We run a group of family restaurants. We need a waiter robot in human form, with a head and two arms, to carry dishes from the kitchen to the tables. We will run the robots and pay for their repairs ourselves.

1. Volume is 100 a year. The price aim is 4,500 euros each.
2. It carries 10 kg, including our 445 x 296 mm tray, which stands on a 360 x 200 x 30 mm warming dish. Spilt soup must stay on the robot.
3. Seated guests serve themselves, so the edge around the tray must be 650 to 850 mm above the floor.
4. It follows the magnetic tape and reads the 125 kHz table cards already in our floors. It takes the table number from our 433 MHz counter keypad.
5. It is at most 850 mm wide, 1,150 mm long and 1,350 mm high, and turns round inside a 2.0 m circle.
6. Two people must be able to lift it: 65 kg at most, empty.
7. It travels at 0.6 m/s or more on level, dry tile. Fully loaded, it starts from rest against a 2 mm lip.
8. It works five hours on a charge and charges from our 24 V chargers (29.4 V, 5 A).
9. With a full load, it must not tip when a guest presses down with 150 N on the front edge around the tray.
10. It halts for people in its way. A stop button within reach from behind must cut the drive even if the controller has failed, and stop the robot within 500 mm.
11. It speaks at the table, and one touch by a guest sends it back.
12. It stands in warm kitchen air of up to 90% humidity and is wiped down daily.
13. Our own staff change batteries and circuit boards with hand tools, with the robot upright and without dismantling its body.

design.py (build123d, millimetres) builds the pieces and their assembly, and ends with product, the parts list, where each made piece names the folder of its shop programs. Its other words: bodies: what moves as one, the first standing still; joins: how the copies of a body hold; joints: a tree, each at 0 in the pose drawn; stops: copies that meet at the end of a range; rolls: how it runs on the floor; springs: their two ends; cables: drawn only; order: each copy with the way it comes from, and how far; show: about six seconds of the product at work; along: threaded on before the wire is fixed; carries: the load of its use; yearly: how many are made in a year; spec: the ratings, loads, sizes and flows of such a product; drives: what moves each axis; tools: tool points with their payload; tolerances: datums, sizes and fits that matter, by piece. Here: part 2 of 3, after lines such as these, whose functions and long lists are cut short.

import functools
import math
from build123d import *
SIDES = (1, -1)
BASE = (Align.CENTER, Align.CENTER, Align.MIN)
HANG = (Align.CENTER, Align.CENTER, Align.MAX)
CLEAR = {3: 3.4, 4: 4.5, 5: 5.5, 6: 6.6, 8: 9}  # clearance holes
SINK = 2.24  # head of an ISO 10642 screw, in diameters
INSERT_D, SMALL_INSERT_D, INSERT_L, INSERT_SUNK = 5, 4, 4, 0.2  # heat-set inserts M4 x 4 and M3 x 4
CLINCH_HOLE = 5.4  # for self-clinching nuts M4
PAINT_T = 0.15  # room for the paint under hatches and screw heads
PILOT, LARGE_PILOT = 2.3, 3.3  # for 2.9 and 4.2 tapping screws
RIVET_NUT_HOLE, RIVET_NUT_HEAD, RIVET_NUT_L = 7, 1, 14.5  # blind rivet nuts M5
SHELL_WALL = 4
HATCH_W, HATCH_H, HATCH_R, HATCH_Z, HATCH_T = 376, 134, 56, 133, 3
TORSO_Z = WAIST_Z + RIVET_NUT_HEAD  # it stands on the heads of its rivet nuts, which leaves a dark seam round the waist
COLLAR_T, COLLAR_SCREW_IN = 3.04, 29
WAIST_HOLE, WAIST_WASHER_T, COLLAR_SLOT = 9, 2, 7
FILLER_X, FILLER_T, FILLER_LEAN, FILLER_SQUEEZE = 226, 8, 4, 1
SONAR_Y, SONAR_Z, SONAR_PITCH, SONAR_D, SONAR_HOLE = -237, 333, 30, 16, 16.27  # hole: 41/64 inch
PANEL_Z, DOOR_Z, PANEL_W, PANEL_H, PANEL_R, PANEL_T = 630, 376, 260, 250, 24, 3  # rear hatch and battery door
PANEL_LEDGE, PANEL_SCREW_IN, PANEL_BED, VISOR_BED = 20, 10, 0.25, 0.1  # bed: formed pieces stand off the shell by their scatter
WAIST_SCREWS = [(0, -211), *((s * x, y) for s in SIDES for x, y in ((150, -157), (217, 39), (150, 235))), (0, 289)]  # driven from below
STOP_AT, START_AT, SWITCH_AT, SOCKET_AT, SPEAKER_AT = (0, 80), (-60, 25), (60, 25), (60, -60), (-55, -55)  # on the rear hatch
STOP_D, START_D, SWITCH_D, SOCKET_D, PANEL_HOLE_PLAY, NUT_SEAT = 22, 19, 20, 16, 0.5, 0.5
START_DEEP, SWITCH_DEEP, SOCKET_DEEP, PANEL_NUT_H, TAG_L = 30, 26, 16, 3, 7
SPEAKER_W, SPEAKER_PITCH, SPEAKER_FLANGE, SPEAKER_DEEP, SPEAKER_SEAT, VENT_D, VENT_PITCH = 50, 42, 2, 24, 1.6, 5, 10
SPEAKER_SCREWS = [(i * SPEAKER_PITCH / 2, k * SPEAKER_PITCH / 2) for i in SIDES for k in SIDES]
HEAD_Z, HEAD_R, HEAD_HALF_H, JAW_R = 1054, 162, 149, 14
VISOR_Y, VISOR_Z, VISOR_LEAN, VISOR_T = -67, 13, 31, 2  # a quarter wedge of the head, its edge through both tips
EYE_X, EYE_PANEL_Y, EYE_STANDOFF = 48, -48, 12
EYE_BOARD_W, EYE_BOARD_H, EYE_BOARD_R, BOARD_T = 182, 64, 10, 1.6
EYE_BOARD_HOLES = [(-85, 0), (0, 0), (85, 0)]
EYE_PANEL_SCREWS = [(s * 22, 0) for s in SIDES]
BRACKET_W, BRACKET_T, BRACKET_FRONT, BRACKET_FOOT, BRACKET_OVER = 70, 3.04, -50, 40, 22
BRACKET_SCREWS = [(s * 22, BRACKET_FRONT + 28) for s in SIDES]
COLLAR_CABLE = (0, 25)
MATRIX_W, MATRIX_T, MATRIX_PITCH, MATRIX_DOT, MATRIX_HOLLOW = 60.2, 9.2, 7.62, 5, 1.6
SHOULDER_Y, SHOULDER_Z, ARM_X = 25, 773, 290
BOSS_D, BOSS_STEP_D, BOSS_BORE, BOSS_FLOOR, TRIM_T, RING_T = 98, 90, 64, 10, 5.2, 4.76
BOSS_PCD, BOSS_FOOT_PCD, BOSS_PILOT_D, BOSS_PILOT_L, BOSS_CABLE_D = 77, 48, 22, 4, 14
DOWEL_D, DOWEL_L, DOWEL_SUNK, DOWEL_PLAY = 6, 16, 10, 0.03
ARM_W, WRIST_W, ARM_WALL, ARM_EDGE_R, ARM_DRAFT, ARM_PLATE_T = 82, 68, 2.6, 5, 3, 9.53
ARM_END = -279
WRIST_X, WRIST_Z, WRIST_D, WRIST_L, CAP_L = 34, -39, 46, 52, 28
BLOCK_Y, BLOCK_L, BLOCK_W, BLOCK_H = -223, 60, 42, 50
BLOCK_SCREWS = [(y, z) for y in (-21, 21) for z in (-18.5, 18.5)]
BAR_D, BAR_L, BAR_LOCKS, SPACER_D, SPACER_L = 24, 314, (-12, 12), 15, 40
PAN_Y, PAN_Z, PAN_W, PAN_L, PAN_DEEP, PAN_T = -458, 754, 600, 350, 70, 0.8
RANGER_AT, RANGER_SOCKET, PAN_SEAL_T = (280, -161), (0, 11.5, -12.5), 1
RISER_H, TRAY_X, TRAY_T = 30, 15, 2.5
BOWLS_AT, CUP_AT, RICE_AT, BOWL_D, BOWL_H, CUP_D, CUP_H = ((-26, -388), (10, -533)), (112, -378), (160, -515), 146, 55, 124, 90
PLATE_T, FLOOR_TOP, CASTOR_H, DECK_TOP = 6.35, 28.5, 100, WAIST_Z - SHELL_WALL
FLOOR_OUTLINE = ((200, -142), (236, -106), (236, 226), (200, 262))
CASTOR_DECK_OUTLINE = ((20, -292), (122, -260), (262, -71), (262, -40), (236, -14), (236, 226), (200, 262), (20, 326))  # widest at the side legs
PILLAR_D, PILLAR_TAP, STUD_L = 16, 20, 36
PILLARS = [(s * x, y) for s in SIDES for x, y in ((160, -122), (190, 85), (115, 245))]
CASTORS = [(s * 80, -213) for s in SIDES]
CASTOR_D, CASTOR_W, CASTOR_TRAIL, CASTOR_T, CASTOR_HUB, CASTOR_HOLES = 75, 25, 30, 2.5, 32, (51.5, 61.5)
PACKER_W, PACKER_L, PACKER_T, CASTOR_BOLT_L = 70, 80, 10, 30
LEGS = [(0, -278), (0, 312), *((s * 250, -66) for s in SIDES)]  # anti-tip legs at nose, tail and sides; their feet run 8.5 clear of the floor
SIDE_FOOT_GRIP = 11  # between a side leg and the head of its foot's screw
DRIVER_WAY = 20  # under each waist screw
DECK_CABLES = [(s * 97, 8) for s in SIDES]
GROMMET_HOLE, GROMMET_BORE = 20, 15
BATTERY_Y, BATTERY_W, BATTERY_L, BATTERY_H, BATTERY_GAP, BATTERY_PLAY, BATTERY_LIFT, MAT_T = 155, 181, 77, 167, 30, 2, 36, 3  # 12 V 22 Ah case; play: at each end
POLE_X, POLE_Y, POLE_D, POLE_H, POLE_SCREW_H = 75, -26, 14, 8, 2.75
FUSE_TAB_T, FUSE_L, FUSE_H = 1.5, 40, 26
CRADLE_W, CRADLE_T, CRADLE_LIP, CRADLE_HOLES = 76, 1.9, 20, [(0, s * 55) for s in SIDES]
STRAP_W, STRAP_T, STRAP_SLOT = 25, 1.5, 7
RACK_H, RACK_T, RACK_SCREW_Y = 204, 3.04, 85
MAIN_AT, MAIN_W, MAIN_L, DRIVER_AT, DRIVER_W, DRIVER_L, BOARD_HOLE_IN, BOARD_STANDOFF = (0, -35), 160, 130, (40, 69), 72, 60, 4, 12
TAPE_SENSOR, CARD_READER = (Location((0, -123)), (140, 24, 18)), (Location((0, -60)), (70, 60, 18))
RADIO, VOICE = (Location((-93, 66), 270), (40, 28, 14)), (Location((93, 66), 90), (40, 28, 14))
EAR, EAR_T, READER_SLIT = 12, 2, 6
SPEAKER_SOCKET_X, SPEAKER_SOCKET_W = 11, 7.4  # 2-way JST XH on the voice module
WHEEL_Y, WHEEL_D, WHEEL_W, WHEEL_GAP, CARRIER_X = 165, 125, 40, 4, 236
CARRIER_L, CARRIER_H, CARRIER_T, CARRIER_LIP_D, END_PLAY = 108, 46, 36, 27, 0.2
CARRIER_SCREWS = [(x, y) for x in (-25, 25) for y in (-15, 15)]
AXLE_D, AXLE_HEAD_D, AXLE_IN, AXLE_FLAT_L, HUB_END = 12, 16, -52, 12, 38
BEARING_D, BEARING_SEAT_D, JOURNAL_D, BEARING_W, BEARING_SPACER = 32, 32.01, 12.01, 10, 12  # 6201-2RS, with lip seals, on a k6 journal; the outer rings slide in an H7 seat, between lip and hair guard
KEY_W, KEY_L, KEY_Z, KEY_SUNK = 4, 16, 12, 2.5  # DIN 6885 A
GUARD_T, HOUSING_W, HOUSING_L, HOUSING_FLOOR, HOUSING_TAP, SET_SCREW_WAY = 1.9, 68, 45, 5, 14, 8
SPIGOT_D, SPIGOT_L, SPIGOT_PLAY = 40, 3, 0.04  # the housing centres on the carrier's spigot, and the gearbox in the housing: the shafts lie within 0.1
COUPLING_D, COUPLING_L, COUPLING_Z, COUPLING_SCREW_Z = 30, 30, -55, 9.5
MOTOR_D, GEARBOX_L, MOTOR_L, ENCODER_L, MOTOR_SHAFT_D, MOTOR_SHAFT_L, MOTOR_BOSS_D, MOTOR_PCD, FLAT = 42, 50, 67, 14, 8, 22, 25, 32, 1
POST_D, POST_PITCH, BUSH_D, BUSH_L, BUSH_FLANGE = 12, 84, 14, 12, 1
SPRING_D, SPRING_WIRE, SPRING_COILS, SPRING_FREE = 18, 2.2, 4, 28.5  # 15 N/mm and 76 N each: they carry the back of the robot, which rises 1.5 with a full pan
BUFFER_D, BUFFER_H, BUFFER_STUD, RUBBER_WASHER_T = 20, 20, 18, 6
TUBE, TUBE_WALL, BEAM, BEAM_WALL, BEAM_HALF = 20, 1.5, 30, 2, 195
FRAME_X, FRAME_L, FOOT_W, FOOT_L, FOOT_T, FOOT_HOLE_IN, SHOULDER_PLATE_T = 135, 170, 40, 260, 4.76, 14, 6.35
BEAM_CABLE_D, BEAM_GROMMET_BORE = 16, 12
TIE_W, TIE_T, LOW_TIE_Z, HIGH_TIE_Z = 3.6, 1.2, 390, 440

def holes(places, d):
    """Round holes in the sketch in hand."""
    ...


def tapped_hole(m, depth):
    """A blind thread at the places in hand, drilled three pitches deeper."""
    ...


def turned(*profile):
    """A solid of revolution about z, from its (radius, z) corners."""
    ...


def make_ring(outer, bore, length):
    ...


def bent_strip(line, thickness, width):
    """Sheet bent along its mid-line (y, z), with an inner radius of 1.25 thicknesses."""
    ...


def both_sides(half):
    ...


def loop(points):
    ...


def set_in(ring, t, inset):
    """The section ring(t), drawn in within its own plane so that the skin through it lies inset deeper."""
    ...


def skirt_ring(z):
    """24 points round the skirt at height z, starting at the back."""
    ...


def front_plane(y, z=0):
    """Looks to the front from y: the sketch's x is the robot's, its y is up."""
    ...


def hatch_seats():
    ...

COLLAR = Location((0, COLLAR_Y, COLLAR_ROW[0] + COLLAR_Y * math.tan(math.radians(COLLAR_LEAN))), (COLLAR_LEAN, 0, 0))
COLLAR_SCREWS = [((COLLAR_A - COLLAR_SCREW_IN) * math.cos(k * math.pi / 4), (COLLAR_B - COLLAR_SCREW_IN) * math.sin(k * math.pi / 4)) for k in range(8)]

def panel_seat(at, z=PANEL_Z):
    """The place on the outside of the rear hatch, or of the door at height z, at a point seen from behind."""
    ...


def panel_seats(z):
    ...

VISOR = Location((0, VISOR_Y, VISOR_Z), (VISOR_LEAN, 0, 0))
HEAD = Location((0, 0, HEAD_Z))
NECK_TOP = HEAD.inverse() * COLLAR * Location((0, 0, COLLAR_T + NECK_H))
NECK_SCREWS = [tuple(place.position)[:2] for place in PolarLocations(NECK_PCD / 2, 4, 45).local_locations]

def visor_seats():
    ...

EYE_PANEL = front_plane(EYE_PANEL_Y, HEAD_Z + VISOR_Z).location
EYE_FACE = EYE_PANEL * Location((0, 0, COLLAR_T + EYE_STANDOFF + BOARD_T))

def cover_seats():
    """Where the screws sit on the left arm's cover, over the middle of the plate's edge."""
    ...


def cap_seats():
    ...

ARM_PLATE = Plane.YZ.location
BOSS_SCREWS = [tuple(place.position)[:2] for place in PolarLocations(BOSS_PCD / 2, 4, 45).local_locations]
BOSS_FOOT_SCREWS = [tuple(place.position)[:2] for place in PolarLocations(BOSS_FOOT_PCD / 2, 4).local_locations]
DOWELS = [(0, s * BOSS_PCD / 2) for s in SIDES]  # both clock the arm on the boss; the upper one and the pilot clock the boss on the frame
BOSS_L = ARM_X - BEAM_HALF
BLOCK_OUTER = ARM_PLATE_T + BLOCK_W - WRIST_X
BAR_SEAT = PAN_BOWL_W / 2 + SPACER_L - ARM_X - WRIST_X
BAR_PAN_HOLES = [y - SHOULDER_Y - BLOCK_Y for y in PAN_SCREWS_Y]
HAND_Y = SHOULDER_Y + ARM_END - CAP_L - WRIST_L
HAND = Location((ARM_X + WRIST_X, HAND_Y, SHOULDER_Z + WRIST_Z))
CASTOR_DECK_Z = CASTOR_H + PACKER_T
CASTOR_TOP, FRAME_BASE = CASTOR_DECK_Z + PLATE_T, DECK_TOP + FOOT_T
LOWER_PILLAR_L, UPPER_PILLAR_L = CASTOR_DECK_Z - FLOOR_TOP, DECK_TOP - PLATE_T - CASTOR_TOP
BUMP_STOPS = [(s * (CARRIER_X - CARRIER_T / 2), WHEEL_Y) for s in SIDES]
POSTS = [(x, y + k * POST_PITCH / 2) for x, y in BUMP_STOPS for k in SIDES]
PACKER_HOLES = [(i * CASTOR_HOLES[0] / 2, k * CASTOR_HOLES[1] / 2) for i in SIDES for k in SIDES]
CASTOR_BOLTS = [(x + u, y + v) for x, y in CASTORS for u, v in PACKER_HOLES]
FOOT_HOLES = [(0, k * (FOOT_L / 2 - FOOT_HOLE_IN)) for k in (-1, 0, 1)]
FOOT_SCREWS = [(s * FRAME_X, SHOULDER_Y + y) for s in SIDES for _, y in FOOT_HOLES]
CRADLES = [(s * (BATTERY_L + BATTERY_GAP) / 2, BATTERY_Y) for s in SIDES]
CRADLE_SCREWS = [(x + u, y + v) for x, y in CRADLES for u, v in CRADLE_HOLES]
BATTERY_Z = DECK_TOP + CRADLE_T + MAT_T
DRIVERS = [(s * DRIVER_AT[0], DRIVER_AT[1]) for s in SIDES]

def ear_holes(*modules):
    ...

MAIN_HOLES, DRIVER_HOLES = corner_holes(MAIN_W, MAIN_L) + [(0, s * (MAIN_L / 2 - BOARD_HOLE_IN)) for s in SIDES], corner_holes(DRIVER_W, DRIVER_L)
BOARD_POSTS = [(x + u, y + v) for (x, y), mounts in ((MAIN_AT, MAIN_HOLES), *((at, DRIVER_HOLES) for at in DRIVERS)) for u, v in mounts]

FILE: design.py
def floor_plate_blank():
    with BuildSketch() as blank:
        Polygon(*both_sides(FLOOR_OUTLINE), align=None)
        fillet(blank.vertices(), 10)
        for at, (width, length, _) in (TAPE_SENSOR, CARD_READER):
            with Locations(at):
                RectangleRounded(width - 10, length - 10, 4, mode=Mode.SUBTRACT)  # the sensor looks down through this
        with Locations((0, 45)):
            RectangleRounded(250, 110, 30, mode=Mode.SUBTRACT)
        Rectangle(READER_SLIT, -CARD_READER[0].position.Y, align=(Align.CENTER, Align.MAX), mode=Mode.SUBTRACT)  # no shorted turn round the card reader's coil
        holes(POSTS, CLEAR[6])  # plain holes: the posts are tightened at the pitch of the carrier's bushes
        holes(WAIST_SCREWS, DRIVER_WAY)
    return blank.sketch


def make_floor_plate():
    with BuildPart() as plate:
        with BuildSketch():
            add(floor_plate_blank())
            holes(ear_holes(TAPE_SENSOR, CARD_READER), 3)
        extrude(amount=PLATE_T)
        with Locations(*[Location((x, y, 0), (180, 0, 0)) for x, y in PILLARS]):
            CounterSinkHole(CLEAR[6] / 2, SINK * 3, PLATE_T, 90)
    return plate.part


def make_castor_deck():
    with BuildPart() as deck:
        with BuildSketch():
            Polygon(*both_sides(CASTOR_DECK_OUTLINE), align=None)
            fillet(vertices(), 14)
            with Locations((0, 60)):
                RectangleRounded(130, 260, 30, mode=Mode.SUBTRACT)
            holes(CASTOR_BOLTS, CLEAR[8])
            holes(PILLARS + POSTS + LEGS, CLEAR[6])
            holes(BUMP_STOPS, 6)
            holes(WAIST_SCREWS, DRIVER_WAY)
            holes(DECK_CABLES, GROMMET_HOLE)
        extrude(amount=PLATE_T)
    return deck.part


def make_castor_packer():
    with BuildPart() as packer:
        with BuildSketch():
            Rectangle(PACKER_W, PACKER_L)
            holes(PACKER_HOLES, CLEAR[8])
        extrude(amount=PACKER_T)
    return packer.part


def top_deck_blank():
    with BuildSketch() as blank:
        add(Face(loop([Vector(p.X, p.Y) for p in set_in(skirt_ring, DECK_TOP, SHELL_WALL + 2)])))
        with Locations((0, -70)):
            RectangleRounded(140, 140, 30, mode=Mode.SUBTRACT)  # lets air up into the torso
        with Locations(*CRADLES), GridLocations(BATTERY_L + STRAP_SLOT, 0, 2, 1):
            SlotCenterToCenter(STRAP_W, STRAP_SLOT, rotation=90, mode=Mode.SUBTRACT)
        holes(WAIST_SCREWS, WAIST_HOLE)
        holes(DECK_CABLES, GROMMET_HOLE)
    return blank.sketch


DECK_THREADS = {6: FOOT_SCREWS, 4: CRADLE_SCREWS}


def make_top_deck():
    with BuildPart() as deck:
        with BuildSketch():
            add(top_deck_blank())
            for m, places in DECK_THREADS.items():
                holes(places, m)
        extrude(amount=PLATE_T)
        with Locations(*[(x, y, PLATE_T) for x, y in PILLARS]):
            CounterSinkHole(CLEAR[6] / 2, SINK * 3, PLATE_T, 90)
    return deck.part


def make_pillar(d, length):
    """Round bar, faced, chamfered and tapped M6 at both ends."""
    with BuildPart() as pillar:
        Cylinder(d / 2, length, align=BASE)
        chamfer(pillar.edges().filter_by(GeomType.CIRCLE), 0.5)
        with Locations((0, 0, length), Location((0, 0, 0), (180, 0, 0))):
            tapped_hole(6, PILLAR_TAP)
    return pillar.part


def make_lower_pillar():
    return make_pillar(PILLAR_D, LOWER_PILLAR_L)


def make_upper_pillar():
    return make_pillar(PILLAR_D, UPPER_PILLAR_L)


def make_guide_post():
    return make_pillar(POST_D, LOWER_PILLAR_L)


def make_side_foot():
    """Hard, so that it doesn't sink when the robot leans on it; the screw's head stays inside."""
    bore, recess, outer = CLEAR[6] / 2, 5.5, BUFFER_D / 2
    return turned((bore, 0), (outer, 0), (outer, 1 - BUFFER_H), (outer - 1, -BUFFER_H), (recess, -BUFFER_H), (recess, -SIDE_FOOT_GRIP), (bore, -SIDE_FOOT_GRIP))


def cradle_line():
    half = BATTERY_W / 2 + BATTERY_PLAY + CRADLE_T / 2
    return both_sides([(-half, CRADLE_LIP), (-half, CRADLE_T / 2)])


def make_battery_tray():
    with BuildPart() as tray:
        add(bent_strip(cradle_line(), CRADLE_T, CRADLE_W))
        with Locations(*CRADLE_HOLES):
            Hole(CLEAR[4] / 2)
    return tray.part


def make_battery_mat():
    with BuildPart() as mat:
        with BuildSketch():
            RectangleRounded(CRADLE_W, BATTERY_W - MAT_T, 8)
            holes(CRADLE_HOLES, 10)  # the screws' heads lie under its top
        extrude(amount=MAT_T)
    return mat.part


RACK_SCREWS = [(i * FRAME_X, k * RACK_SCREW_Y) for i in SIDES for k in SIDES]
RACK_THREADS = BOARD_POSTS + ear_holes(RADIO, VOICE)


def make_board_rack():
    with BuildPart() as rack:
        with BuildSketch():
            RectangleRounded(2 * FRAME_X + TUBE, RACK_H, 6)
            holes(RACK_SCREWS, CLEAR[5])
            holes(RACK_THREADS, 3)
        extrude(amount=RACK_T)
    return rack.part


# ---- drive ----

BORE_DEPTH = 2 * BEARING_W + BEARING_SPACER + END_PLAY
MOTOR_Z = -CARRIER_T - HOUSING_L
MOTOR_SCREWS = [tuple(place.position)[:2] for place in PolarLocations(MOTOR_PCD / 2, 4, 45).local_locations]
SET_SCREWS_Z = [COUPLING_Z + s * COUPLING_SCREW_Z for s in SIDES]
AXLE_END = HUB_END - 0.5
SPRING_Z = WHEEL_D / 2 + CARRIER_H / 2 + BUSH_FLANGE
SPRING_FITTED = CASTOR_DECK_Z - SPRING_Z


def make_carrier():
    with BuildPart() as carrier:
        Box(CARRIER_L, CARRIER_H, CARRIER_T, align=HANG)
        Cylinder((SPIGOT_D - SPIGOT_PLAY) / 2, CARRIER_T + SPIGOT_L, align=HANG)
        CounterSinkHole(BEARING_SEAT_D / 2, BEARING_D / 2 + 0.5, BORE_DEPTH, 90)
        Hole(CARRIER_LIP_D / 2)
        with Locations(*CARRIER_SCREWS):
            Hole(CLEAR[5] / 2)
        with Locations(*[Location((k * POST_PITCH / 2, s * CARRIER_H / 2, -CARRIER_T / 2), (-s * 90, 0, 0)) for k in SIDES for s in SIDES]):
            CounterSinkHole(BUSH_D / 2, BUSH_D / 2 + BUSH_FLANGE, CARRIER_H / 2, 90)
    return carrier.part


def make_axle():
    head, journal = AXLE_HEAD_D / 2, JOURNAL_D / 2
    with BuildPart() as axle:
        add(turned((0, AXLE_IN), (head - 0.5, AXLE_IN), (head, AXLE_IN + 0.5), (head, -BORE_DEPTH), (journal, -BORE_DEPTH), (journal, AXLE_END - 0.5), (journal - 0.5, AXLE_END), (0, AXLE_END)))
        with Locations((0, 0, AXLE_END)):
            tapped_hole(5, 13)
        with BuildSketch(Plane.YZ.offset(AXLE_D / 2 - KEY_SUNK)):
            with Locations((0, KEY_Z)):
                SlotOverall(KEY_L, KEY_W, rotation=90)
        extrude(amount=KEY_W, mode=Mode.SUBTRACT)
        with Locations((head - FLAT, 0, AXLE_IN)):
            Box(2 * FLAT, AXLE_HEAD_D, AXLE_FLAT_L, align=(Align.MIN, Align.CENTER, Align.MIN), mode=Mode.SUBTRACT)  # for the coupling's set screw
    return axle.part


def housing_outline():
    with BuildSketch() as outline:
        RectangleRounded(HOUSING_W, CARRIER_H, 5)
    return outline.sketch


def make_hair_guard():
    """Keeps the bearings in the carrier, and hair off the axle."""
    with BuildPart() as guard:
        with BuildSketch():
            add(housing_outline())
            holes([(0, 0)], AXLE_HEAD_D + 4)
            holes(CARRIER_SCREWS, CLEAR[5])
        extrude(amount=GUARD_T)
    return guard.part


def make_motor_housing():
    """Closes round the coupling; its open end lies on z = 0."""
    with BuildPart() as housing:
        extrude(housing_outline(), amount=-HOUSING_L)
        CounterSinkHole(SPIGOT_D / 2, SPIGOT_D / 2 + 0.5, HOUSING_L - HOUSING_FLOOR, 90)
        with Locations(Location((0, 0, -HOUSING_L), (180, 0, 0))):
            CounterSinkHole((MOTOR_BOSS_D + SPIGOT_PLAY) / 2, MOTOR_BOSS_D / 2 + 0.3, HOUSING_FLOOR, 90)
        with Locations(*MOTOR_SCREWS):
            Hole(CLEAR[4] / 2)
        with Locations(*CARRIER_SCREWS):
            tapped_hole(5, HOUSING_TAP)
        with Locations(*[Location((0, 0, z + CARRIER_T), (0, 90, 0)) for z in SET_SCREWS_Z]):
            Cylinder(SET_SCREW_WAY / 2, HOUSING_W, align=BASE, mode=Mode.SUBTRACT)  # for the coupling's set screws and their key
    return housing.part


def make_suspension_spring():
    return make_ring(SPRING_D, SPRING_D - 2 * SPRING_WIRE, SPRING_FITTED)


# ---- upper frame ----

RAIL_Z = SHOULDER_Z - BEAM / 2 - TUBE / 2
UPRIGHT_L, RAIL_L, BEAM_L = RAIL_Z - TUBE / 2 - FRAME_BASE, FRAME_L + TUBE + 20, 2 * (BEAM_HALF - SHOULDER_PLATE_T)


def square_tube(size, wall, length):
    with BuildPart() as tube:
        with BuildSketch():
            RectangleRounded(size, size, 2 * wall)
            RectangleRounded(size - 2 * wall, size - 2 * wall, wall, mode=Mode.SUBTRACT)
        extrude(amount=length / 2, both=True)
    return tube.part


RACK_PILOTS = [(0, TUBE / 2, PANEL_Z + s * RACK_SCREW_Y - FRAME_BASE - UPRIGHT_L / 2) for s in SIDES]


def make_upright():
    """All four are alike; the rear two take the rack's screws."""
    with BuildPart() as upright:
        add(square_tube(TUBE, TUBE_WALL, UPRIGHT_L))
        with Locations(*[Location(at, (90, 0, 0)) for at in RACK_PILOTS]):
            Cylinder(LARGE_PILOT / 2, TUBE / 2, mode=Mode.SUBTRACT)
    return upright.part


def make_frame_rail():
    return square_tube(TUBE, TUBE_WALL, RAIL_L)


def make_shoulder_beam():
    with BuildPart() as beam:
        add(square_tube(BEAM, BEAM_WALL, BEAM_L))
        with Locations(Rotation(0, 90, 0)):
            Cylinder(BEAM_CABLE_D / 2, BEAM, align=BASE, mode=Mode.SUBTRACT)
    return beam.part


def make_frame_foot():
    with BuildPart() as foot:
        with BuildSketch():
            RectangleRounded(FOOT_W, FOOT_L, 8)
            holes(FOOT_HOLES, CLEAR[6])
            holes([(0, s * FRAME_L / 2) for s in SIDES], 8)  # vents of the uprights
        extrude(amount=FOOT_T)
    return foot.part


def make_shoulder_plate():
    """Both are drilled and reamed in one jig after welding, so that the two arms stand alike."""
    with BuildPart() as plate:
        with BuildSketch():
            SlotOverall(BOSS_D, BOSS_D - 16, rotation=90)  # narrow, to pass the torso's waist
            holes([(0, 0)], BOSS_PILOT_D + DOWEL_PLAY)
            holes(DOWELS[:1], DOWEL_D + DOWEL_PLAY)
            holes(BOSS_FOOT_SCREWS, 6)
        extrude(amount=SHOULDER_PLATE_T)
    return plate.part


# ---- circuit boards ----

def bare_board(width, length, corner, mounts):
    with BuildPart() as board:
        with BuildSketch():
            RectangleRounded(width, length, corner)
            holes(mounts, 3.2)
        extrude(amount=BOARD_T)
    return board.part


def make_main_board():
    return bare_board(MAIN_W, MAIN_L, 3, MAIN_HOLES)


def make_driver_board():
    return bare_board(DRIVER_W, DRIVER_L, 3, DRIVER_HOLES)


def make_eye_board():
    return bare_board(EYE_BOARD_W, EYE_BOARD_H, EYE_BOARD_R, EYE_BOARD_HOLES)


# ---- bought parts ----

KEY_SIZE = {3: 2, 4: 2.5, 5: 3, 6: 4}


def hexagon(across, z0, z1, mode=Mode.ADD):
    extrude(Plane.XY.offset(z0) * Face(Wire.make_polygon([p.position for p in PolarLocations(across / math.sqrt(3), 6).local_locations])), amount=z1 - z0, dir=(0, 0, 1), mode=mode)


@functools.cache
def make_screw(head, m, length):
    """ISO 4762 "cap", ISO 7380 "button", ISO 10642 "sunk" or ISO 4026 "set" screw."""
    r, rim = m / 2, {"cap": {3: 5.5, 4: 7, 5: 8.5, 6: 10}, "button": {3: 5.7, 4: 7.6, 5: 9.5, 6: 10.5}}.get(head, {m: SINK * m})[m] / 2
    crown = {"cap": [(r, 0), (rim, 0), (rim, 0.9 * m), (rim - 0.1 * m, m)], "button": [(r, 0), (rim, 0), (rim, 0.08 * m), (0.8 * rim, 0.34 * m), (0.42 * rim, 0.55 * m)],
             "sunk": [(r, r - rim), (rim, 0)], "set": [(r, 0)]}[head]
    top = crown[-1][1]
    with BuildPart() as screw:
        add(turned((0, -length), (r - 0.1 * m, -length), (r, 0.1 * m - length), *crown, (0, top)))
        hexagon({"cap": KEY_SIZE[m] + (0.5 if m < 5 else 1), "set": m / 2}.get(head, KEY_SIZE[m]), top - 0.42 * m, top, Mode.SUBTRACT)
    return screw.part


def make_tapping_screw(d, length):
    r, rim, top = d / 2, 0.95 * d, 0.83 * d
    with BuildPart() as screw:
        add(turned((0, -length), (0.1 * d, -length), (r, 0.8 * d - length), (r, 0), (rim, 0), (rim, 0.48 * d), (0.62 * d, top), (0, top)))
        with Locations((0, 0, top)), PolarLocations(0, 2, angular_range=180):
            Box(d, d / 4, d / 2, align=HANG, mode=Mode.SUBTRACT)
    return screw.part


def make_castor_bolt():
    with BuildPart() as bolt:
        Cylinder(4, CASTOR_BOLT_L, align=HANG)
        hexagon(13, 0, 5.3)
    return bolt.part


def make_pin(d, length):
    return turned((0, 0), (0.4 * d, 0), (d / 2, 0.1 * d), (d / 2, length - 0.1 * d), (0.4 * d, length), (0, length))


def make_nut(d, across, height, nylon=0):
    with BuildPart() as nut:
        hexagon(across, 0, height)
        if nylon:
            Cylinder(0.46 * across, height + nylon, align=BASE)
        Hole(d / 2)
    return nut.part


def make_board_standoff(length):
    with BuildPart() as standoff:
        hexagon(5.5, 0, length)
        Cylinder(3 / 2, 6, align=HANG)
        with Locations((0, 0, length)):
            Hole(3 / 2, 6)
    return standoff.part


def make_grommet(panel, lip, hole=GROMMET_HOLE, bore=GROMMET_BORE):
    """The panel reaches down from z = 0."""
    with BuildPart() as grommet:
        with Locations((0, 0, 1), (0, 0, -panel - 1)):
            Cylinder(hole / 2 + lip, 2)
        fillet(grommet.edges(), 0.8)
        Cylinder(hole / 2, panel, align=HANG)
        Hole(bore / 2)
        fillet([e for e in grommet.edges().filter_by(GeomType.CIRCLE) if abs(e.radius - bore / 2) < 0.01], 0.4)
    return grommet.part


def make_insert(m, d):
    return turned((m / 2, 0), (d / 2, 0), (d / 2, -INSERT_L), (m / 2, -INSERT_L))


def make_clinch_nut():
    return turned((2, -0.9), (CLINCH_HOLE / 2, -0.9), (CLINCH_HOLE / 2, 0), (3.95, 0), (3.95, 2), (2, 2))


def make_rivet_nut():  # drawn before its neck is folded
    body = RIVET_NUT_HOLE / 2
    return turned((2.8, RIVET_NUT_HEAD), (5, RIVET_NUT_HEAD), (5, 0), (body, 0), (body, -RIVET_NUT_L), (2.5, -RIVET_NUT_L), (2.5, -9), (2.8, -9))


def make_battery_strap():
    """Drawn tight over a battery and under the top deck, whose top is z = 0."""
    height = BATTERY_Z + BATTERY_H - DECK_TOP + PLATE_T
    with BuildPart() as strap:
        with BuildSketch(Plane.XZ), Locations((0, height / 2 - PLATE_T)):
            RectangleRounded(BATTERY_L + 2 * STRAP_T, height + 2 * STRAP_T, STRAP_T)
            Rectangle(BATTERY_L, height, mode=Mode.SUBTRACT)
        extrude(amount=STRAP_W / 2, both=True)
        with Locations((0, 0, height - PLATE_T)):
            Box(16, STRAP_W + 6, 6, align=BASE)  # buckle
    return strap.part


FUSE_LEAD = Location((0, FUSE_L - 6, FUSE_H))


def make_fuse_holder():
    """Its shrouded tab is screwed onto a battery's terminal, which stands on z = 0; the fuse is drawn in one with it."""
    with BuildPart() as holder:
        with BuildSketch(Plane.XY.offset(1)):
            Circle(POLE_D / 2 + 3)
            RectangleRounded(POLE_D + 2, FUSE_L, 3, align=(Align.CENTER, Align.MIN))
        extrude(amount=FUSE_H - 1)
        Cylinder(POLE_D / 2 + 0.3, POLE_H, align=BASE, mode=Mode.SUBTRACT)
        with Locations((0, 0, FUSE_H)):
            CounterBoreHole(CLEAR[5] / 2, POLE_D / 2, FUSE_H - POLE_H - FUSE_TAB_T)
    return holder.part


CONNECTOR_AT, CONNECTOR_L, CONNECTOR_T = (-110, -40), 26, 8  # on the arm's plate


def make_arm_connector():  # plug and socket are drawn as one
    with BuildPart() as connector:
        Box(11, CONNECTOR_L, CONNECTOR_T, align=BASE)
        Box(4, CONNECTOR_L / 2, CONNECTOR_T + 2, align=BASE)  # latch
    return connector.part


def make_terminal_boot():
    """Rubber cap, stretched over a battery's terminal; the leads leave through its crown."""
    grip = POLE_D / 2 - 0.2
    return turned((grip, 0), (grip + 2, 0), (grip + 2, POLE_H + 4), (5.5, POLE_H + 8), (4, POLE_H + 8), (4, POLE_H + 6.5), (grip, POLE_H + 3))


def make_cable_tie(deep, wide):
    """Drawn round an upright, and round the leads that lie along its -x face."""
    with BuildPart() as tie:
        for grow, mode in ((TIE_T, Mode.ADD), (0, Mode.SUBTRACT)):
            half, crest = TUBE / 2 + PAINT_T + grow, (wide + grow) / 2
            with BuildSketch():
                Polygon((half, -half), (half, half), (-half, half), (-half - deep, crest), (-half - deep, -crest), (-half, -half), align=None)
                fillet(vertices(), 2 + grow)
            extrude(amount=TIE_W / 2, both=True, mode=mode)
        with Locations((half + 2.3, 0, 0)):
            Box(4.6, 6.4, 6.2)  # ratchet head
    return tie.part


def make_stud():
    return turned((0, 0), (3, 0), (3, 0.6 - STUD_L), (2.4, -STUD_L), (0, -STUD_L))


def make_buffer():
    return turned((0, BUFFER_STUD), (2.4, BUFFER_STUD), (3, BUFFER_STUD - 0.6), (3, 0), (BUFFER_D / 2, 0), (0.4 * BUFFER_D, -BUFFER_H), (0, -BUFFER_H))


def make_gearbox():
    with BuildPart() as box:
        Cylinder(MOTOR_D / 2, GEARBOX_L, align=HANG)
        chamfer(box.edges().filter_by(GeomType.CIRCLE), 0.4)
        Cylinder(MOTOR_BOSS_D / 2, 2.5, align=BASE)
        with Locations(*MOTOR_SCREWS):
            Cylinder(4 / 2, 8, align=HANG, mode=Mode.SUBTRACT)
        Cylinder(MOTOR_SHAFT_D / 2 + 0.1, 16, mode=Mode.SUBTRACT)
    return box.part


MOTOR_PLUG = (0, 8, -GEARBOX_L - MOTOR_L - ENCODER_L - 4.5)


def make_motor():
    with BuildPart() as motor:
        with Locations((0, 0, -GEARBOX_L)):
            Cylinder(MOTOR_D / 2 - 0.1, MOTOR_L, align=HANG)
            fillet(motor.edges().group_by(Axis.Z)[0], 1.2)
            Cylinder(0.45 * MOTOR_D, MOTOR_L + ENCODER_L, align=HANG)  # encoder under its cap
        with Locations(MOTOR_PLUG):
            Box(15, 5, 5, align=BASE)  # six-way plug
    return motor.part


def make_motor_shaft():
    with BuildPart() as shaft:
        add(turned((0, -8), (MOTOR_SHAFT_D / 2, -8), (MOTOR_SHAFT_D / 2, MOTOR_SHAFT_L - 0.4), (MOTOR_SHAFT_D / 2 - 0.4, MOTOR_SHAFT_L), (0, MOTOR_SHAFT_L)))
        with Locations((MOTOR_SHAFT_D - FLAT, 0, MOTOR_SHAFT_L)):
            Box(MOTOR_SHAFT_D, MOTOR_SHAFT_D, 16, align=HANG, mode=Mode.SUBTRACT)
    return shaft.part


def make_coupling():
    with BuildPart() as coupling:
        Cylinder(COUPLING_D / 2, COUPLING_L)
        with Locations((0, 0, -2), (0, 0, 1)):
            add(make_ring(COUPLING_D, COUPLING_D - 2, 1), mode=Mode.SUBTRACT)  # between the hubs and the spider
        with BuildSketch(Plane.XY.offset(-2)):  # the D bore takes the torque from the shaft's flat
            Circle(MOTOR_SHAFT_D / 2 + 0.01)
            split(bisect_by=Plane.YZ.offset(MOTOR_SHAFT_D / 2 - FLAT + 0.01), keep=Keep.BOTTOM)
        extrude(amount=-COUPLING_L, mode=Mode.SUBTRACT)
        with Locations((0, 0, 2)):
            Cylinder(AXLE_HEAD_D / 2 + 0.01, COUPLING_L, align=BASE, mode=Mode.SUBTRACT)
        with Locations(*[Location((0, 0, s * COUPLING_SCREW_Z), (0, 90, 0)) for s in SIDES]):
            Cylinder(4 / 2, COUPLING_D, align=BASE, mode=Mode.SUBTRACT)
    return coupling.part


def make_wheel_hub():
    rim, near, far, middle = WHEEL_D / 2 - 12.5, WHEEL_GAP, WHEEL_GAP + WHEEL_W, WHEEL_GAP + WHEEL_W / 2
    with BuildPart() as hub:
        add(turned((AXLE_D / 2 + 0.01, -END_PLAY), (8.5, -END_PLAY), (8.5, 6), (15, 6), (15, middle - 4), (rim - 5, middle - 4), (rim - 4, near), (rim, near), (rim, far), (rim - 4, far),
                   (rim - 5, middle + 4), (15, middle + 4), (15, HUB_END), (AXLE_D / 2 + 0.01, HUB_END)))
        with Locations((AXLE_D / 2, 0, 0)):
            Box(3.6, KEY_W, 2 * HUB_END, mode=Mode.SUBTRACT)
        with PolarLocations(0.6 * rim, 6):
            Hole(8)
    return hub.part


def make_tyre():
    with BuildPart() as tyre:
        with Locations((0, 0, WHEEL_GAP)):
            add(make_ring(WHEEL_D, WHEEL_D - 25, WHEEL_W))
        fillet(tyre.edges().filter_by(GeomType.CIRCLE).group_by(SortBy.RADIUS)[-1], 5)
    return tyre.part


def make_key():
    with BuildPart() as key:
        with BuildSketch(Plane.YZ):
            SlotOverall(KEY_L, KEY_W, rotation=90)
        extrude(amount=KEY_W)
    return key.part


def make_bush():
    bore = POST_D / 2 + 0.03
    return turned((bore, BUSH_FLANGE), (10, BUSH_FLANGE), (10, 0), (BUSH_D / 2, 0), (BUSH_D / 2, BUSH_FLANGE - BUSH_L), (bore, BUSH_FLANGE - BUSH_L))


CASTOR_RACE_D, CASTOR_RACE_H = 50, 9
CASTOR_AXLE = Location((0, CASTOR_TRAIL, CASTOR_D / 2 - CASTOR_H), (0, 90, 0))


def make_castor_plate():
    crown = -2 * CASTOR_T - CASTOR_RACE_H - 0.2
    with BuildPart() as plate:
        with BuildSketch():
            RectangleRounded(67, 77, 6)
            with GridLocations(*CASTOR_HOLES, 2, 2):
                Circle(4.1, mode=Mode.SUBTRACT)
        extrude(amount=-CASTOR_T)
        add(turned((0, -CASTOR_T), (18, -CASTOR_T), (23, -6.8), (5, -6.8), (5, crown), (7.4, crown), (4.8, crown - 2.4), (0, crown - 2.4)))  # upper race and king pin
    return plate.part


def make_castor_fork():
    top = -CASTOR_T - CASTOR_RACE_H
    with BuildPart() as fork:
        with BuildSketch(Plane.XZ):
            with Locations((0, top - CASTOR_H)):
                RectangleRounded(CASTOR_HUB + 2 * CASTOR_T, 2 * CASTOR_H, 2.5 * CASTOR_T)
                RectangleRounded(CASTOR_HUB, 2 * (CASTOR_H - CASTOR_T), 1.5 * CASTOR_T, mode=Mode.SUBTRACT)
        extrude(amount=CASTOR_D, both=True)
        with BuildSketch(Plane.YZ) as cheek:
            _, y, z = CASTOR_AXLE.position
            Polygon((-CASTOR_RACE_D / 2, top), (-CASTOR_RACE_D / 2, top - 9), (y - 7, z - 11), (y + 12, z - 11), (y + 12, z + 5), (CASTOR_RACE_D / 2, top), align=None)
            fillet(cheek.vertices().group_by(Axis.Y)[0], 8)
        extrude(amount=CASTOR_D, both=True, mode=Mode.INTERSECT)
        add(turned((0, top), (CASTOR_RACE_D / 2, top), (23, top + 4.6), (0, top + 4.6)))  # lower race
        Cylinder(5.1, 3 * CASTOR_RACE_H, align=HANG, mode=Mode.SUBTRACT)
        with Locations(CASTOR_AXLE):
            Cylinder(4, CASTOR_HUB + 2 * CASTOR_T)
        for s in SIDES:  # bolt head and nut
            with BuildSketch(Plane(CASTOR_AXLE).offset(s * (CASTOR_HUB / 2 + CASTOR_T))):
                RegularPolygon(6.5, 6, major_radius=False)
            extrude(amount=s * 5.2)
    return fork.part


def make_castor_wheel():
    r, w, hub = CASTOR_D / 2, CASTOR_W / 2, CASTOR_HUB / 2 - 0.2
    half = [(4.1, hub), (9, hub), (9, 5), (r - 12, 5), (r - 11, w), (r, w)]
    with BuildPart() as wheel:
        add(turned(*half, *((x, -z) for x, z in half[::-1])))
        fillet(wheel.edges().filter_by(GeomType.CIRCLE).group_by(SortBy.RADIUS)[-1], 4)
    return wheel.part


def make_battery():
    with BuildPart() as battery:
        Box(BATTERY_W, BATTERY_L, BATTERY_H, align=BASE)
        fillet(battery.edges().filter_by(Axis.Z) + battery.edges().group_by(Axis.Z)[-1], 3)
        with Locations(*[(s * POLE_X, POLE_Y, BATTERY_H) for s in SIDES]):
            Cylinder(POLE_D / 2, POLE_H, align=BASE)  # M5 terminals
            with Locations((0, 0, POLE_H)):
                Cylinder(5 / 2, 10, align=HANG, mode=Mode.SUBTRACT)
    return battery.part


def make_module(module):
    """A boxed sensor or module with two screw ears and a socket at its back."""
    width, length, height = module[1]
    with BuildPart() as box:
        with BuildSketch():
            RectangleRounded(width + 2 * EAR, min(length, 24), 4)
            holes([(s * (width + EAR) / 2, 0) for s in SIDES], CLEAR[3])
        extrude(amount=EAR_T)
        with BuildSketch():
            RectangleRounded(width, length, 3)
        extrude(amount=height)
        with Locations((0, length / 2 - 5, height)):
            Box(12, 6, 4, align=BASE)
    return box.part


def make_voice_module():
    """It has a second socket, for the speaker."""
    _, length, height = VOICE[1]
    with BuildPart() as box:
        add(make_module(VOICE))
        with Locations((SPEAKER_SOCKET_X, length / 2 - 5, height)):
            Box(SPEAKER_SOCKET_W, 6, 4, align=BASE)
    return box.part


def make_sonar():
    """Sender and receiver on their board; they look along +z."""
    with BuildPart() as sonar:
        with Locations((0, 0, -12)):
            Box(22, SONAR_PITCH + 22, BOARD_T, align=HANG)
            Box(6, 12, 8, align=HANG)
        with GridLocations(0, SONAR_PITCH, 1, 2):
            Cylinder(SONAR_D / 2, 12, align=HANG)
            Cylinder(SONAR_D / 2 - 1.5, 1, align=HANG, mode=Mode.SUBTRACT)
            Cone(2, 1, 1, align=HANG)
    return sonar.part


def make_matrix_case():
    with BuildPart() as case:
        Box(MATRIX_W, MATRIX_W, MATRIX_T, align=BASE)
        Box(MATRIX_W - 4, MATRIX_W - 4, MATRIX_HOLLOW, align=BASE, mode=Mode.SUBTRACT)
        with Locations((0, 0, MATRIX_T)), GridLocations(MATRIX_PITCH, MATRIX_PITCH, 8, 8):
            Cylinder(MATRIX_DOT / 2, 1.5, align=HANG, mode=Mode.SUBTRACT)
        add(make_matrix_dots(), mode=Mode.SUBTRACT)
    return case.part


@functools.cache
def make_matrix_dots():
    """The sixteen dots of an open eye, on their carrier."""
    with BuildPart() as dots:
        with Locations((0, 0, MATRIX_HOLLOW)):
            Box(4 * MATRIX_PITCH, 4 * MATRIX_PITCH, 2, align=BASE)
            with GridLocations(MATRIX_PITCH, MATRIX_PITCH, 4, 4):
                Cylinder(MATRIX_DOT / 2, MATRIX_T - MATRIX_HOLLOW, align=BASE)
    return dots.part


def make_touch_pad():
    """Self-adhesive electrode with its chip, inside the crown."""
    crown = HEAD_HALF_H - SHELL_WALL - 0.1
    sag = HEAD_HALF_H - SHELL_WALL - (HEAD_HALF_H - SHELL_WALL) * math.sqrt(1 - (25 / (HEAD_R - SHELL_WALL)) ** 2)
    with BuildPart() as pad:
        with BuildSketch(Plane.XZ):
            with BuildLine():
                TangentArc((0, crown), (25, crown - sag), tangent=(1, 0))
                Polyline((25, crown - sag), (25, crown - 4), (8, crown - 4), (8, crown - 9), (0, crown - 9), (0, crown))
            make_face()
        revolve(axis=Axis.Z)
    return pad.part


def make_speaker():
    """The flange's front lies on z = 0."""
    with BuildPart() as speaker:
        with BuildSketch():
            RectangleRounded(SPEAKER_W, SPEAKER_W, 4)
            with GridLocations(SPEAKER_PITCH, SPEAKER_PITCH, 2, 2):
                Circle(1.8, mode=Mode.SUBTRACT)
        extrude(amount=-SPEAKER_FLANGE)
        add(turned((0, 0), (23, 0), (23, -3), (14, -13), (16, -13), (16, -SPEAKER_DEEP), (0, -SPEAKER_DEEP)))
        add(turned((0, 0), (21, 0), (7, -9), (0, -6)), mode=Mode.SUBTRACT)
    return speaker.part


def make_panel_part(d, bezel, cap, deep):
    """Switch or socket: its bezel lies on z = 0, its barrel and two tags behind; a cap below zero is a hollow."""
    with BuildPart() as part:
        add(turned((0, -deep), (d / 2, -deep), (d / 2, 0), (bezel / 2, 0), (bezel / 2, 1.5), (bezel / 2 - 1, 2.5), (d / 2 - 1.5, 2.5), (d / 2 - 1.5, 2.5 + cap), (0, 2.5 + cap)))
        with Locations((0, 0, -deep)), GridLocations(d / 2, 0, 2, 1):
            Box(0.8, 4.8, TAG_L, align=HANG)
    return part.part


STOP_COLLAR, STOP_RISE, STOP_TRAVEL, STOP_THREAD, STOP_DEEP = 11, 39, 5, 13, 47


def make_stop_body():
    return turned((0, -STOP_THREAD), (STOP_D / 2, -STOP_THREAD), (STOP_D / 2, 0), (14.75, 0), (14.75, STOP_COLLAR), (9.15, STOP_COLLAR), (9.15, 5), (0, 5))


def make_stop_head():
    with BuildPart() as head:
        add(turned((0, 5 + STOP_TRAVEL), (9, 5 + STOP_TRAVEL), (9, 20), (20, 20), (20, STOP_RISE), (0, STOP_RISE)))
        fillet(head.edges().group_by(Axis.Z)[-1], 9.5)
    return head.part


def make_stop_contacts():
    with BuildPart() as contacts:
        with Locations((0, 0, -STOP_THREAD)):
            Box(29.5, 29.5, 6, align=HANG)
            with GridLocations(10, 0, 2, 1):
                Box(9.7, 38, STOP_DEEP - STOP_THREAD, align=HANG)
    return contacts.part


# ---- where everything sits ----

HERE, MIDDLE = [Location()], [(0, 0)]


def spots(points, z=0, frames=HERE, down=False):
    """Places at the points of each frame, at height z; down turns them over."""
    return [frame * Location((x, y, z), (180 * down, 0, 0)) for frame in frames for x, y in points]


def sideways(points, x, frames):
    """Places at the points (y, z) of each frame that look along its +x."""
    return [frame * Location((x, y, z), (0, 90, 0)) for frame in frames for y, z in points]


def on_hatch(at):
    """The place on the fitted and painted rear hatch at a point seen from behind."""
    return Location((0, PAINT_T, 0)) * panel_seat(at) * Location((0, 0, 0.7 * PAINT_T))


def on_rear_uprights(*heights):
    """Places whose -x looks inward."""
    return [Location((s * FRAME_X, SHOULDER_Y + FRAME_L / 2, z), (0, 0, 90 - 90 * s)) for s in SIDES for z in heights]


def on_both_arms(seats):
    planes = [Plane(ARMS[0] * seat) for seat in seats]
    return [Plane(*(Vector(s * v.X, v.Y, v.Z) for v in (plane.origin, plane.x_dir, plane.z_dir))).location for s in SIDES for plane in planes]


DRIVES = [Plane((s * CARRIER_X, WHEEL_Y, WHEEL_D / 2), x_dir=(0, s, 0), z_dir=(s, 0, 0)).location for s in SIDES]
SHOULDERS = [Plane((s * BEAM_HALF, SHOULDER_Y, SHOULDER_Z), x_dir=(0, s, 0), z_dir=(s, 0, 0)).location for s in SIDES]
ARMS = [Location((s * ARM_X, SHOULDER_Y, SHOULDER_Z)) for s in SIDES]
WRISTS = [Location((s * (ARM_X + WRIST_X), SHOULDER_Y, SHOULDER_Z + WRIST_Z), (0, 90 - 90 * s, 0)) for s in SIDES]

BLOCKS = spots([(0, BLOCK_Y)], 0, WRISTS)
PAN = Location((0, PAN_Y, PAN_Z))
RACK = Plane((0, SHOULDER_Y + (FRAME_L + TUBE) / 2, PANEL_Z), x_dir=(1, 0, 0), z_dir=(0, 1, 0)).location
BOARD_Z, TRAY_Z = RACK_T + BOARD_STANDOFF, PAN_Z - PAN_DEEP + PAN_T + RISER_H
BEARINGS = [frame * Location((0, 0, z)) for frame in DRIVES for z in (-BORE_DEPTH, -END_PLAY - BEARING_W)]
BATTERIES = [Location((x, y, BATTERY_Z), (0, 0, 90 * s)) for s, (x, y) in zip(SIDES, CRADLES)]
PLUS, LINK_FROM, LINK_TO, MINUS = spots([(s * POLE_X, POLE_Y) for s in SIDES], BATTERY_H, BATTERIES)  # plus and minus lie next to the door
RANGERS = [(s * RANGER_AT[0], RANGER_AT[1]) for s in SIDES]
SPEAKER = on_hatch(SPEAKER_AT) * Location((0, 0, -PANEL_T - SPEAKER_SEAT))
EYES, VISOR_SEATS = spots([(s * EYE_X, 0) for s in SIDES], 0, [EYE_FACE]), [HEAD * seat for seat in visor_seats()]
CONTROLS = {"Start button": (START_AT, START_D, START_DEEP), "Main switch": (SWITCH_AT, SWITCH_D, SWITCH_DEEP), "Charge socket": (SOCKET_AT, SOCKET_D, SOCKET_DEEP)}
FLOOR, RACK_FACE = Location((0, 0, FLOOR_TOP)), RACK * Location((0, 0, RACK_T))
MODULES = {"Tape sensor": (TAPE_SENSOR, FLOOR), "Card reader": (CARD_READER, FLOOR), "Radio module": (RADIO, RACK_FACE), "Voice module": (VOICE, RACK_FACE)}
PANELS = {"Rear hatch": PANEL_Z, "Battery door": DOOR_Z}

AT = {
    "Floor plate": spots(MIDDLE, FLOOR_TOP - PLATE_T), "Castor deck": spots(MIDDLE, CASTOR_DECK_Z), "Top deck": spots(MIDDLE, DECK_TOP - PLATE_T),
    "Lower pillar": spots(PILLARS, FLOOR_TOP), "Upper pillar": spots(PILLARS, CASTOR_TOP), "Pillar stud": spots(PILLARS, CASTOR_DECK_Z + (PLATE_T + STUD_L) / 2), "Guide post": spots(POSTS, FLOOR_TOP),
    "Floor screw": spots(PILLARS, FLOOR_TOP - PLATE_T, down=True), "Post screw": spots(POSTS, FLOOR_TOP - PLATE_T, down=True) + spots(POSTS, CASTOR_TOP), "Deck screw": spots(PILLARS, DECK_TOP),
    "Rebound washer": spots(POSTS, FLOOR_TOP), "Bump stop": spots(BUMP_STOPS, CASTOR_DECK_Z), "Suspension spring": spots(POSTS, SPRING_Z),
    "Anti-tip leg": spots(LEGS, FLOOR_TOP), "Anti-tip foot": spots(LEGS[:2], FLOOR_TOP), "Side foot": spots(LEGS[2:], FLOOR_TOP), "Side foot screw": spots(LEGS[2:], FLOOR_TOP - SIDE_FOOT_GRIP, down=True), "Leg screw": spots(LEGS, CASTOR_TOP), "Castor packer": spots(CASTORS, CASTOR_H),
    "Deck grommet": spots(DECK_CABLES, CASTOR_TOP) + spots(DECK_CABLES, DECK_TOP),
    "Castor plate": spots(CASTORS, CASTOR_H), "Castor fork": spots(CASTORS, CASTOR_H), "Castor wheel": [at * CASTOR_AXLE for at in spots(CASTORS, CASTOR_H)],
    "Castor bolt": [Location((x, y, CASTOR_H - CASTOR_T), (180, 0, 90)) for x, y in CASTOR_BOLTS], "Castor nut": spots(CASTOR_BOLTS, CASTOR_TOP),

    "Carrier": DRIVES, "Axle": DRIVES, "Hair guard": DRIVES, "Wheel hub": DRIVES, "Tyre": DRIVES,
    "Guide bush": [frame * Location((k * POST_PITCH / 2, s * CARRIER_H / 2, -CARRIER_T / 2), (-s * 90, 0, 0)) for frame in DRIVES for s in SIDES for k in SIDES],
    "Bearing inner ring": BEARINGS, "Bearing outer ring": BEARINGS, "Bearing spacer": spots(MIDDLE, BEARING_W - BORE_DEPTH, DRIVES),
    "Wheel key": spots([(AXLE_D / 2 - KEY_SUNK, 0)], KEY_Z, DRIVES), "Wheel washer": spots(MIDDLE, HUB_END, DRIVES),
    "Wheel lock washer": spots(MIDDLE, HUB_END + 1, DRIVES), "Wheel screw": spots(MIDDLE, HUB_END + 2, DRIVES),
    "Carrier screw": spots(CARRIER_SCREWS, GUARD_T, DRIVES), "Motor housing": spots(MIDDLE, -CARRIER_T, DRIVES),
    "Gearbox": spots(MIDDLE, MOTOR_Z, DRIVES), "Motor": spots(MIDDLE, MOTOR_Z, DRIVES), "Gearbox shaft": spots(MIDDLE, MOTOR_Z, DRIVES),
    "Gearbox screw": spots(MOTOR_SCREWS, MOTOR_Z + HOUSING_FLOOR, DRIVES), "Coupling": spots(MIDDLE, COUPLING_Z, DRIVES),
    "Axle set screw": sideways([(0, SET_SCREWS_Z[0])], COUPLING_D / 2, DRIVES), "Motor set screw": sideways([(0, SET_SCREWS_Z[1])], COUPLING_D / 2, DRIVES),

    "Battery tray": spots(CRADLES, DECK_TOP), "Tray screw": spots(CRADLE_SCREWS, DECK_TOP + CRADLE_T), "Battery mat": spots(CRADLES, DECK_TOP + CRADLE_T), "Battery": BATTERIES, "Battery strap": spots(CRADLES, DECK_TOP),
    "Fuse holder": [PLUS], "Terminal boot": [LINK_FROM, LINK_TO, MINUS], "Terminal screw": spots(MIDDLE, POLE_H + FUSE_TAB_T, [PLUS]) + spots(MIDDLE, POLE_H, [LINK_FROM, LINK_TO, MINUS]),
    "Board rack": [RACK], "Rack screw": spots(RACK_SCREWS, RACK_T, [RACK]), "Board standoff": spots(BOARD_POSTS, RACK_T, [RACK]), "Board screw": spots(BOARD_POSTS, BOARD_Z + BOARD_T, [RACK]),
    "Main board": spots([MAIN_AT], BOARD_Z, [RACK]), "Driver board": spots(DRIVERS, BOARD_Z, [RACK]), **{name: [base * module[0]] for name, (module, base) in MODULES.items()},
    "Sensor screw": spots(ear_holes(TAPE_SENSOR, CARD_READER), EAR_T, [FLOOR]), "Module screw": spots(ear_holes(RADIO, VOICE), RACK_T + EAR_T, [RACK]),

    "Frame foot": spots([(s * FRAME_X, SHOULDER_Y) for s in SIDES], DECK_TOP),
    "Upright": spots([(s * FRAME_X, SHOULDER_Y + k * FRAME_L / 2) for s in SIDES for k in SIDES], FRAME_BASE + UPRIGHT_L / 2),
    "Frame rail": [Location((s * FRAME_X, SHOULDER_Y, RAIL_Z), (90, 0, 0)) for s in SIDES], "Shoulder beam": spots(MIDDLE, -BEAM_HALF, SHOULDERS[:1]),
    "Beam grommet": [Location((0, SHOULDER_Y + BEAM / 2, SHOULDER_Z), (-90, 0, 0))], "Loom tie": on_rear_uprights(LOW_TIE_Z, HIGH_TIE_Z),
    "Shoulder plate": spots(MIDDLE, -SHOULDER_PLATE_T, SHOULDERS), "Foot washer": spots(FOOT_SCREWS, FRAME_BASE), "Foot screw": spots(FOOT_SCREWS, FRAME_BASE + 1.6),

    "Skirt": HERE, "Front hatch": spots([(0, -PAINT_T)]), "Torso": HERE, "Sonar": [front_plane(SONAR_Y, SONAR_Z).location],
    "Front hatch insert": spots(MIDDLE, -HATCH_T - INSERT_SUNK, hatch_seats()), "Front hatch screw": spots(MIDDLE, 1.7 * PAINT_T, hatch_seats()),
    "Waist nut": spots(WAIST_SCREWS, TORSO_Z, down=True), "Waist washer": spots(WAIST_SCREWS, DECK_TOP - PLATE_T, down=True), "Waist screw": spots(WAIST_SCREWS, DECK_TOP - PLATE_T - WAIST_WASHER_T, down=True),
    **{name: spots([(0, PAINT_T)]) for name in PANELS}, **{f"{name} screw": spots(MIDDLE, 2 * PAINT_T, panel_seats(z)) for name, z in PANELS.items()},
    **{f"{name} insert": spots(MIDDLE, -PANEL_T - PANEL_BED - INSERT_SUNK, panel_seats(z)) for name, z in PANELS.items()},
    **{f"Emergency stop {part}": [on_hatch(STOP_AT)] for part in ("body", "head", "contacts")}, "Emergency stop nut": spots(MIDDLE, -PANEL_T - 1.1 * NUT_SEAT, [on_hatch(STOP_AT)], down=True),
    **{name: [on_hatch(at)] for name, (at, *_) in CONTROLS.items()}, **{f"{name} nut": spots(MIDDLE, -PANEL_T - NUT_SEAT, [on_hatch(at)], down=True) for name, (at, *_) in CONTROLS.items()},
    "Speaker": [SPEAKER], "Speaker screw": spots(SPEAKER_SCREWS, PANEL_T + 0.6 * SPEAKER_SEAT, [SPEAKER]), "Speaker nut": spots(SPEAKER_SCREWS, -SPEAKER_FLANGE, [SPEAKER], down=True),

    "Collar plate": [COLLAR], "Collar insert": spots(COLLAR_SCREWS, -INSERT_SUNK, [COLLAR]), "Collar screw": spots(COLLAR_SCREWS, COLLAR_T, [COLLAR]), "Collar grommet": spots([COLLAR_CABLE], COLLAR_T - 0.02, [COLLAR]),
    "Neck ring": spots(MIDDLE, COLLAR_T, [COLLAR]), "Neck screw": spots(NECK_SCREWS, 0, [COLLAR], down=True), "Neck insert": spots(NECK_SCREWS, INSERT_SUNK, [HEAD * NECK_TOP], down=True),
    "Head": [HEAD], "Touch pad": [HEAD], "Visor": [HEAD * VISOR], "Visor screw": spots(MIDDLE, VISOR_BED, VISOR_SEATS), "Visor insert": spots(MIDDLE, -VISOR_T - VISOR_BED - INSERT_SUNK, VISOR_SEATS),
    "Bracket nut": spots(BRACKET_SCREWS, 0, [COLLAR], down=True), "Eye panel nut": spots(EYE_PANEL_SCREWS, -BRACKET_T, [EYE_PANEL], down=True),
    "Eye bracket": [COLLAR], "Bracket screw": spots(BRACKET_SCREWS, COLLAR_T + BRACKET_T, [COLLAR]), "Eye panel": [EYE_PANEL], "Eye panel screw": spots(EYE_PANEL_SCREWS, COLLAR_T, [EYE_PANEL]),
    "Eye standoff": spots(EYE_BOARD_HOLES, COLLAR_T, [EYE_PANEL]), "Eye board": [EYE_FACE * Rotation(0, 180, 0)], "Eye board screw": spots(EYE_BOARD_HOLES, 0, [EYE_FACE]), "Eye matrix": EYES, "Eye LEDs": EYES,

    "Shoulder boss": SHOULDERS, "Boss screw": spots(BOSS_FOOT_SCREWS, BOSS_FLOOR, SHOULDERS), "Shoulder ring": spots(MIDDLE, BOSS_L - TRIM_T, SHOULDERS),
    "Shoulder dowel": spots(DOWELS, BOSS_L - DOWEL_SUNK, SHOULDERS), "Boss dowel": spots(DOWELS[:1], DOWEL_SUNK, SHOULDERS, down=True), "Shoulder screw": spots(BOSS_SCREWS, BOSS_L + ARM_PLATE_T, SHOULDERS),
    "Shoulder filler": [frame * Location((0, 0, FILLER_X - BEAM_HALF), (-FILLER_LEAN, 0, 0)) for frame in SHOULDERS], "Arm connector": on_both_arms(sideways([CONNECTOR_AT], ARM_PLATE_T, HERE)),
    "Arm plate": [ARMS[0] * ARM_PLATE, ARMS[1] * ARM_PLATE * Location((0, 0, -ARM_PLATE_T))], "Left arm cover": ARMS[:1], "Right arm cover": ARMS[1:],
    "Cover screw": on_both_arms(spots(MIDDLE, -0.2, cover_seats())), "Cap screw": on_both_arms(cap_seats()),
    "Wrist block": BLOCKS, "Wrist bar": BLOCKS, "Block screw": sideways(BLOCK_SCREWS, BLOCK_OUTER, BLOCKS), "Bar screw": sideways([(y, 0) for y in BAR_LOCKS], BLOCK_OUTER, BLOCKS),
    "Wrist cap": spots([(0, ARM_END)], 0, WRISTS), "Wrist sleeve": [wrist * Location((0, HAND_Y - SHOULDER_Y + 0.2, 0), (-90, 0, 0)) for wrist in WRISTS],
    "Left hand": [HAND], "Right hand": [Location((-2 * HAND.position.X, 0, 0)) * HAND],
    "Pan spacer": [block * Location((BAR_SEAT, y, 0), (0, -90, 0)) for block in BLOCKS for y in BAR_PAN_HOLES],
    "Pan seal": [block * Location((BAR_SEAT - SPACER_L - PAN_T, y, 0), (0, -90, 0)) for block in BLOCKS for y in BAR_PAN_HOLES],
    "Pan screw": [block * Location((BAR_SEAT - SPACER_L - PAN_T - PAN_SEAL_T, y, 0), (0, -90, 0)) for block in BLOCKS for y in BAR_PAN_HOLES],
    "Pan": [PAN], "Pan edging": [PAN], "Infrared ranger": spots(RANGERS, -PAN_T, [PAN]), "Ranger screw": spots(RANGERS, 0, [PAN]),

    "Warming dish": spots([(TRAY_X, PAN_Y)], TRAY_Z - RISER_H), "Serving tray": spots([(TRAY_X, PAN_Y)], TRAY_Z),
    "Bowl": spots([*BOWLS_AT, RICE_AT], TRAY_Z + TRAY_T), "Bowl lid": spots(BOWLS_AT, TRAY_Z + TRAY_T + BOWL_H), "Soup cup": spots([CUP_AT], TRAY_Z + TRAY_T), "Cup lid": spots([CUP_AT], TRAY_Z + TRAY_T + CUP_H),
}


def placed(name, piece):
    return [at * piece for at in AT[name]]


if __name__ == "__main__":
    insert, standoff, clinch_nut = make_insert(4, INSERT_D), make_board_standoff(BOARD_STANDOFF), make_clinch_nut()
    assembly = Compound(children=[
        *placed("Floor plate", make_floor_plate()),  # Floor plate
        *placed("Castor deck", make_castor_deck()),  # Castor deck
        *placed("Top deck", make_top_deck()),  # Top deck
        *placed("Lower pillar", make_lower_pillar()),  # Lower pillar
        *placed("Upper pillar", make_upper_pillar()),  # Upper pillar
        *placed("Pillar stud", make_stud()),  # Pillar stud
        *placed("Guide post", make_guide_post()),  # Guide post
        *placed("Floor screw", make_screw("sunk", 6, 20)),  # Floor screw
        *placed("Post screw", make_screw("button", 6, 20)),  # Post screw
        *placed("Deck screw", make_screw("sunk", 6, 20)),  # Deck screw
        *placed("Rebound washer", make_ring(20, POST_D - 0.4, RUBBER_WASHER_T)),  # Rebound washer
        *placed("Bump stop", make_buffer()),  # Bump stop
        *placed("Suspension spring", make_suspension_spring()),  # Suspension spring
        *placed("Anti-tip leg", make_lower_pillar()),  # Anti-tip leg
        *placed("Anti-tip foot", make_buffer()),  # Anti-tip foot
        *placed("Side foot", make_side_foot()),  # Side foot
        *placed("Side foot screw", make_screw("cap", 6, 20)),  # Side foot screw
        *placed("Leg screw", make_screw("button", 6, 20)),  # Leg screw
        *placed("Castor packer", make_castor_packer()),  # Castor packer
        *placed("Deck grommet", make_grommet(PLATE_T, 1.5)),  # Deck grommet
        *placed("Castor plate", make_castor_plate()),  # Castor plate
        *placed("Castor fork", make_castor_fork()),  # Castor fork
        *placed("Castor wheel", make_castor_wheel()),  # Castor wheel
        *placed("Castor bolt", make_castor_bolt()),  # Castor bolt
        *placed("Castor nut", make_nut(8, 13, 6.8, 2.4)),  # Castor nut
        *placed("Carrier", make_carrier()),  # Carrier
        *placed("Guide bush", make_bush()),  # Guide bush
        *placed("Bearing inner ring", make_ring(18.4, AXLE_D, BEARING_W)),  # Bearing inner ring
        *placed("Bearing outer ring", make_ring(BEARING_D, 19, BEARING_W)),  # Bearing outer ring
        *placed("Bearing spacer", make_ring(16, AXLE_D + 0.2, BEARING_SPACER)),  # Bearing spacer
        *placed("Axle", make_axle()),  # Axle
        *placed("Hair guard", make_hair_guard()),  # Hair guard
        *placed("Carrier screw", make_screw("button", 5, 50)),  # Carrier screw
        *placed("Wheel key", make_key()),  # Wheel key
        *placed("Wheel hub", make_wheel_hub()),  # Wheel hub
        *placed("Tyre", make_tyre()),  # Tyre
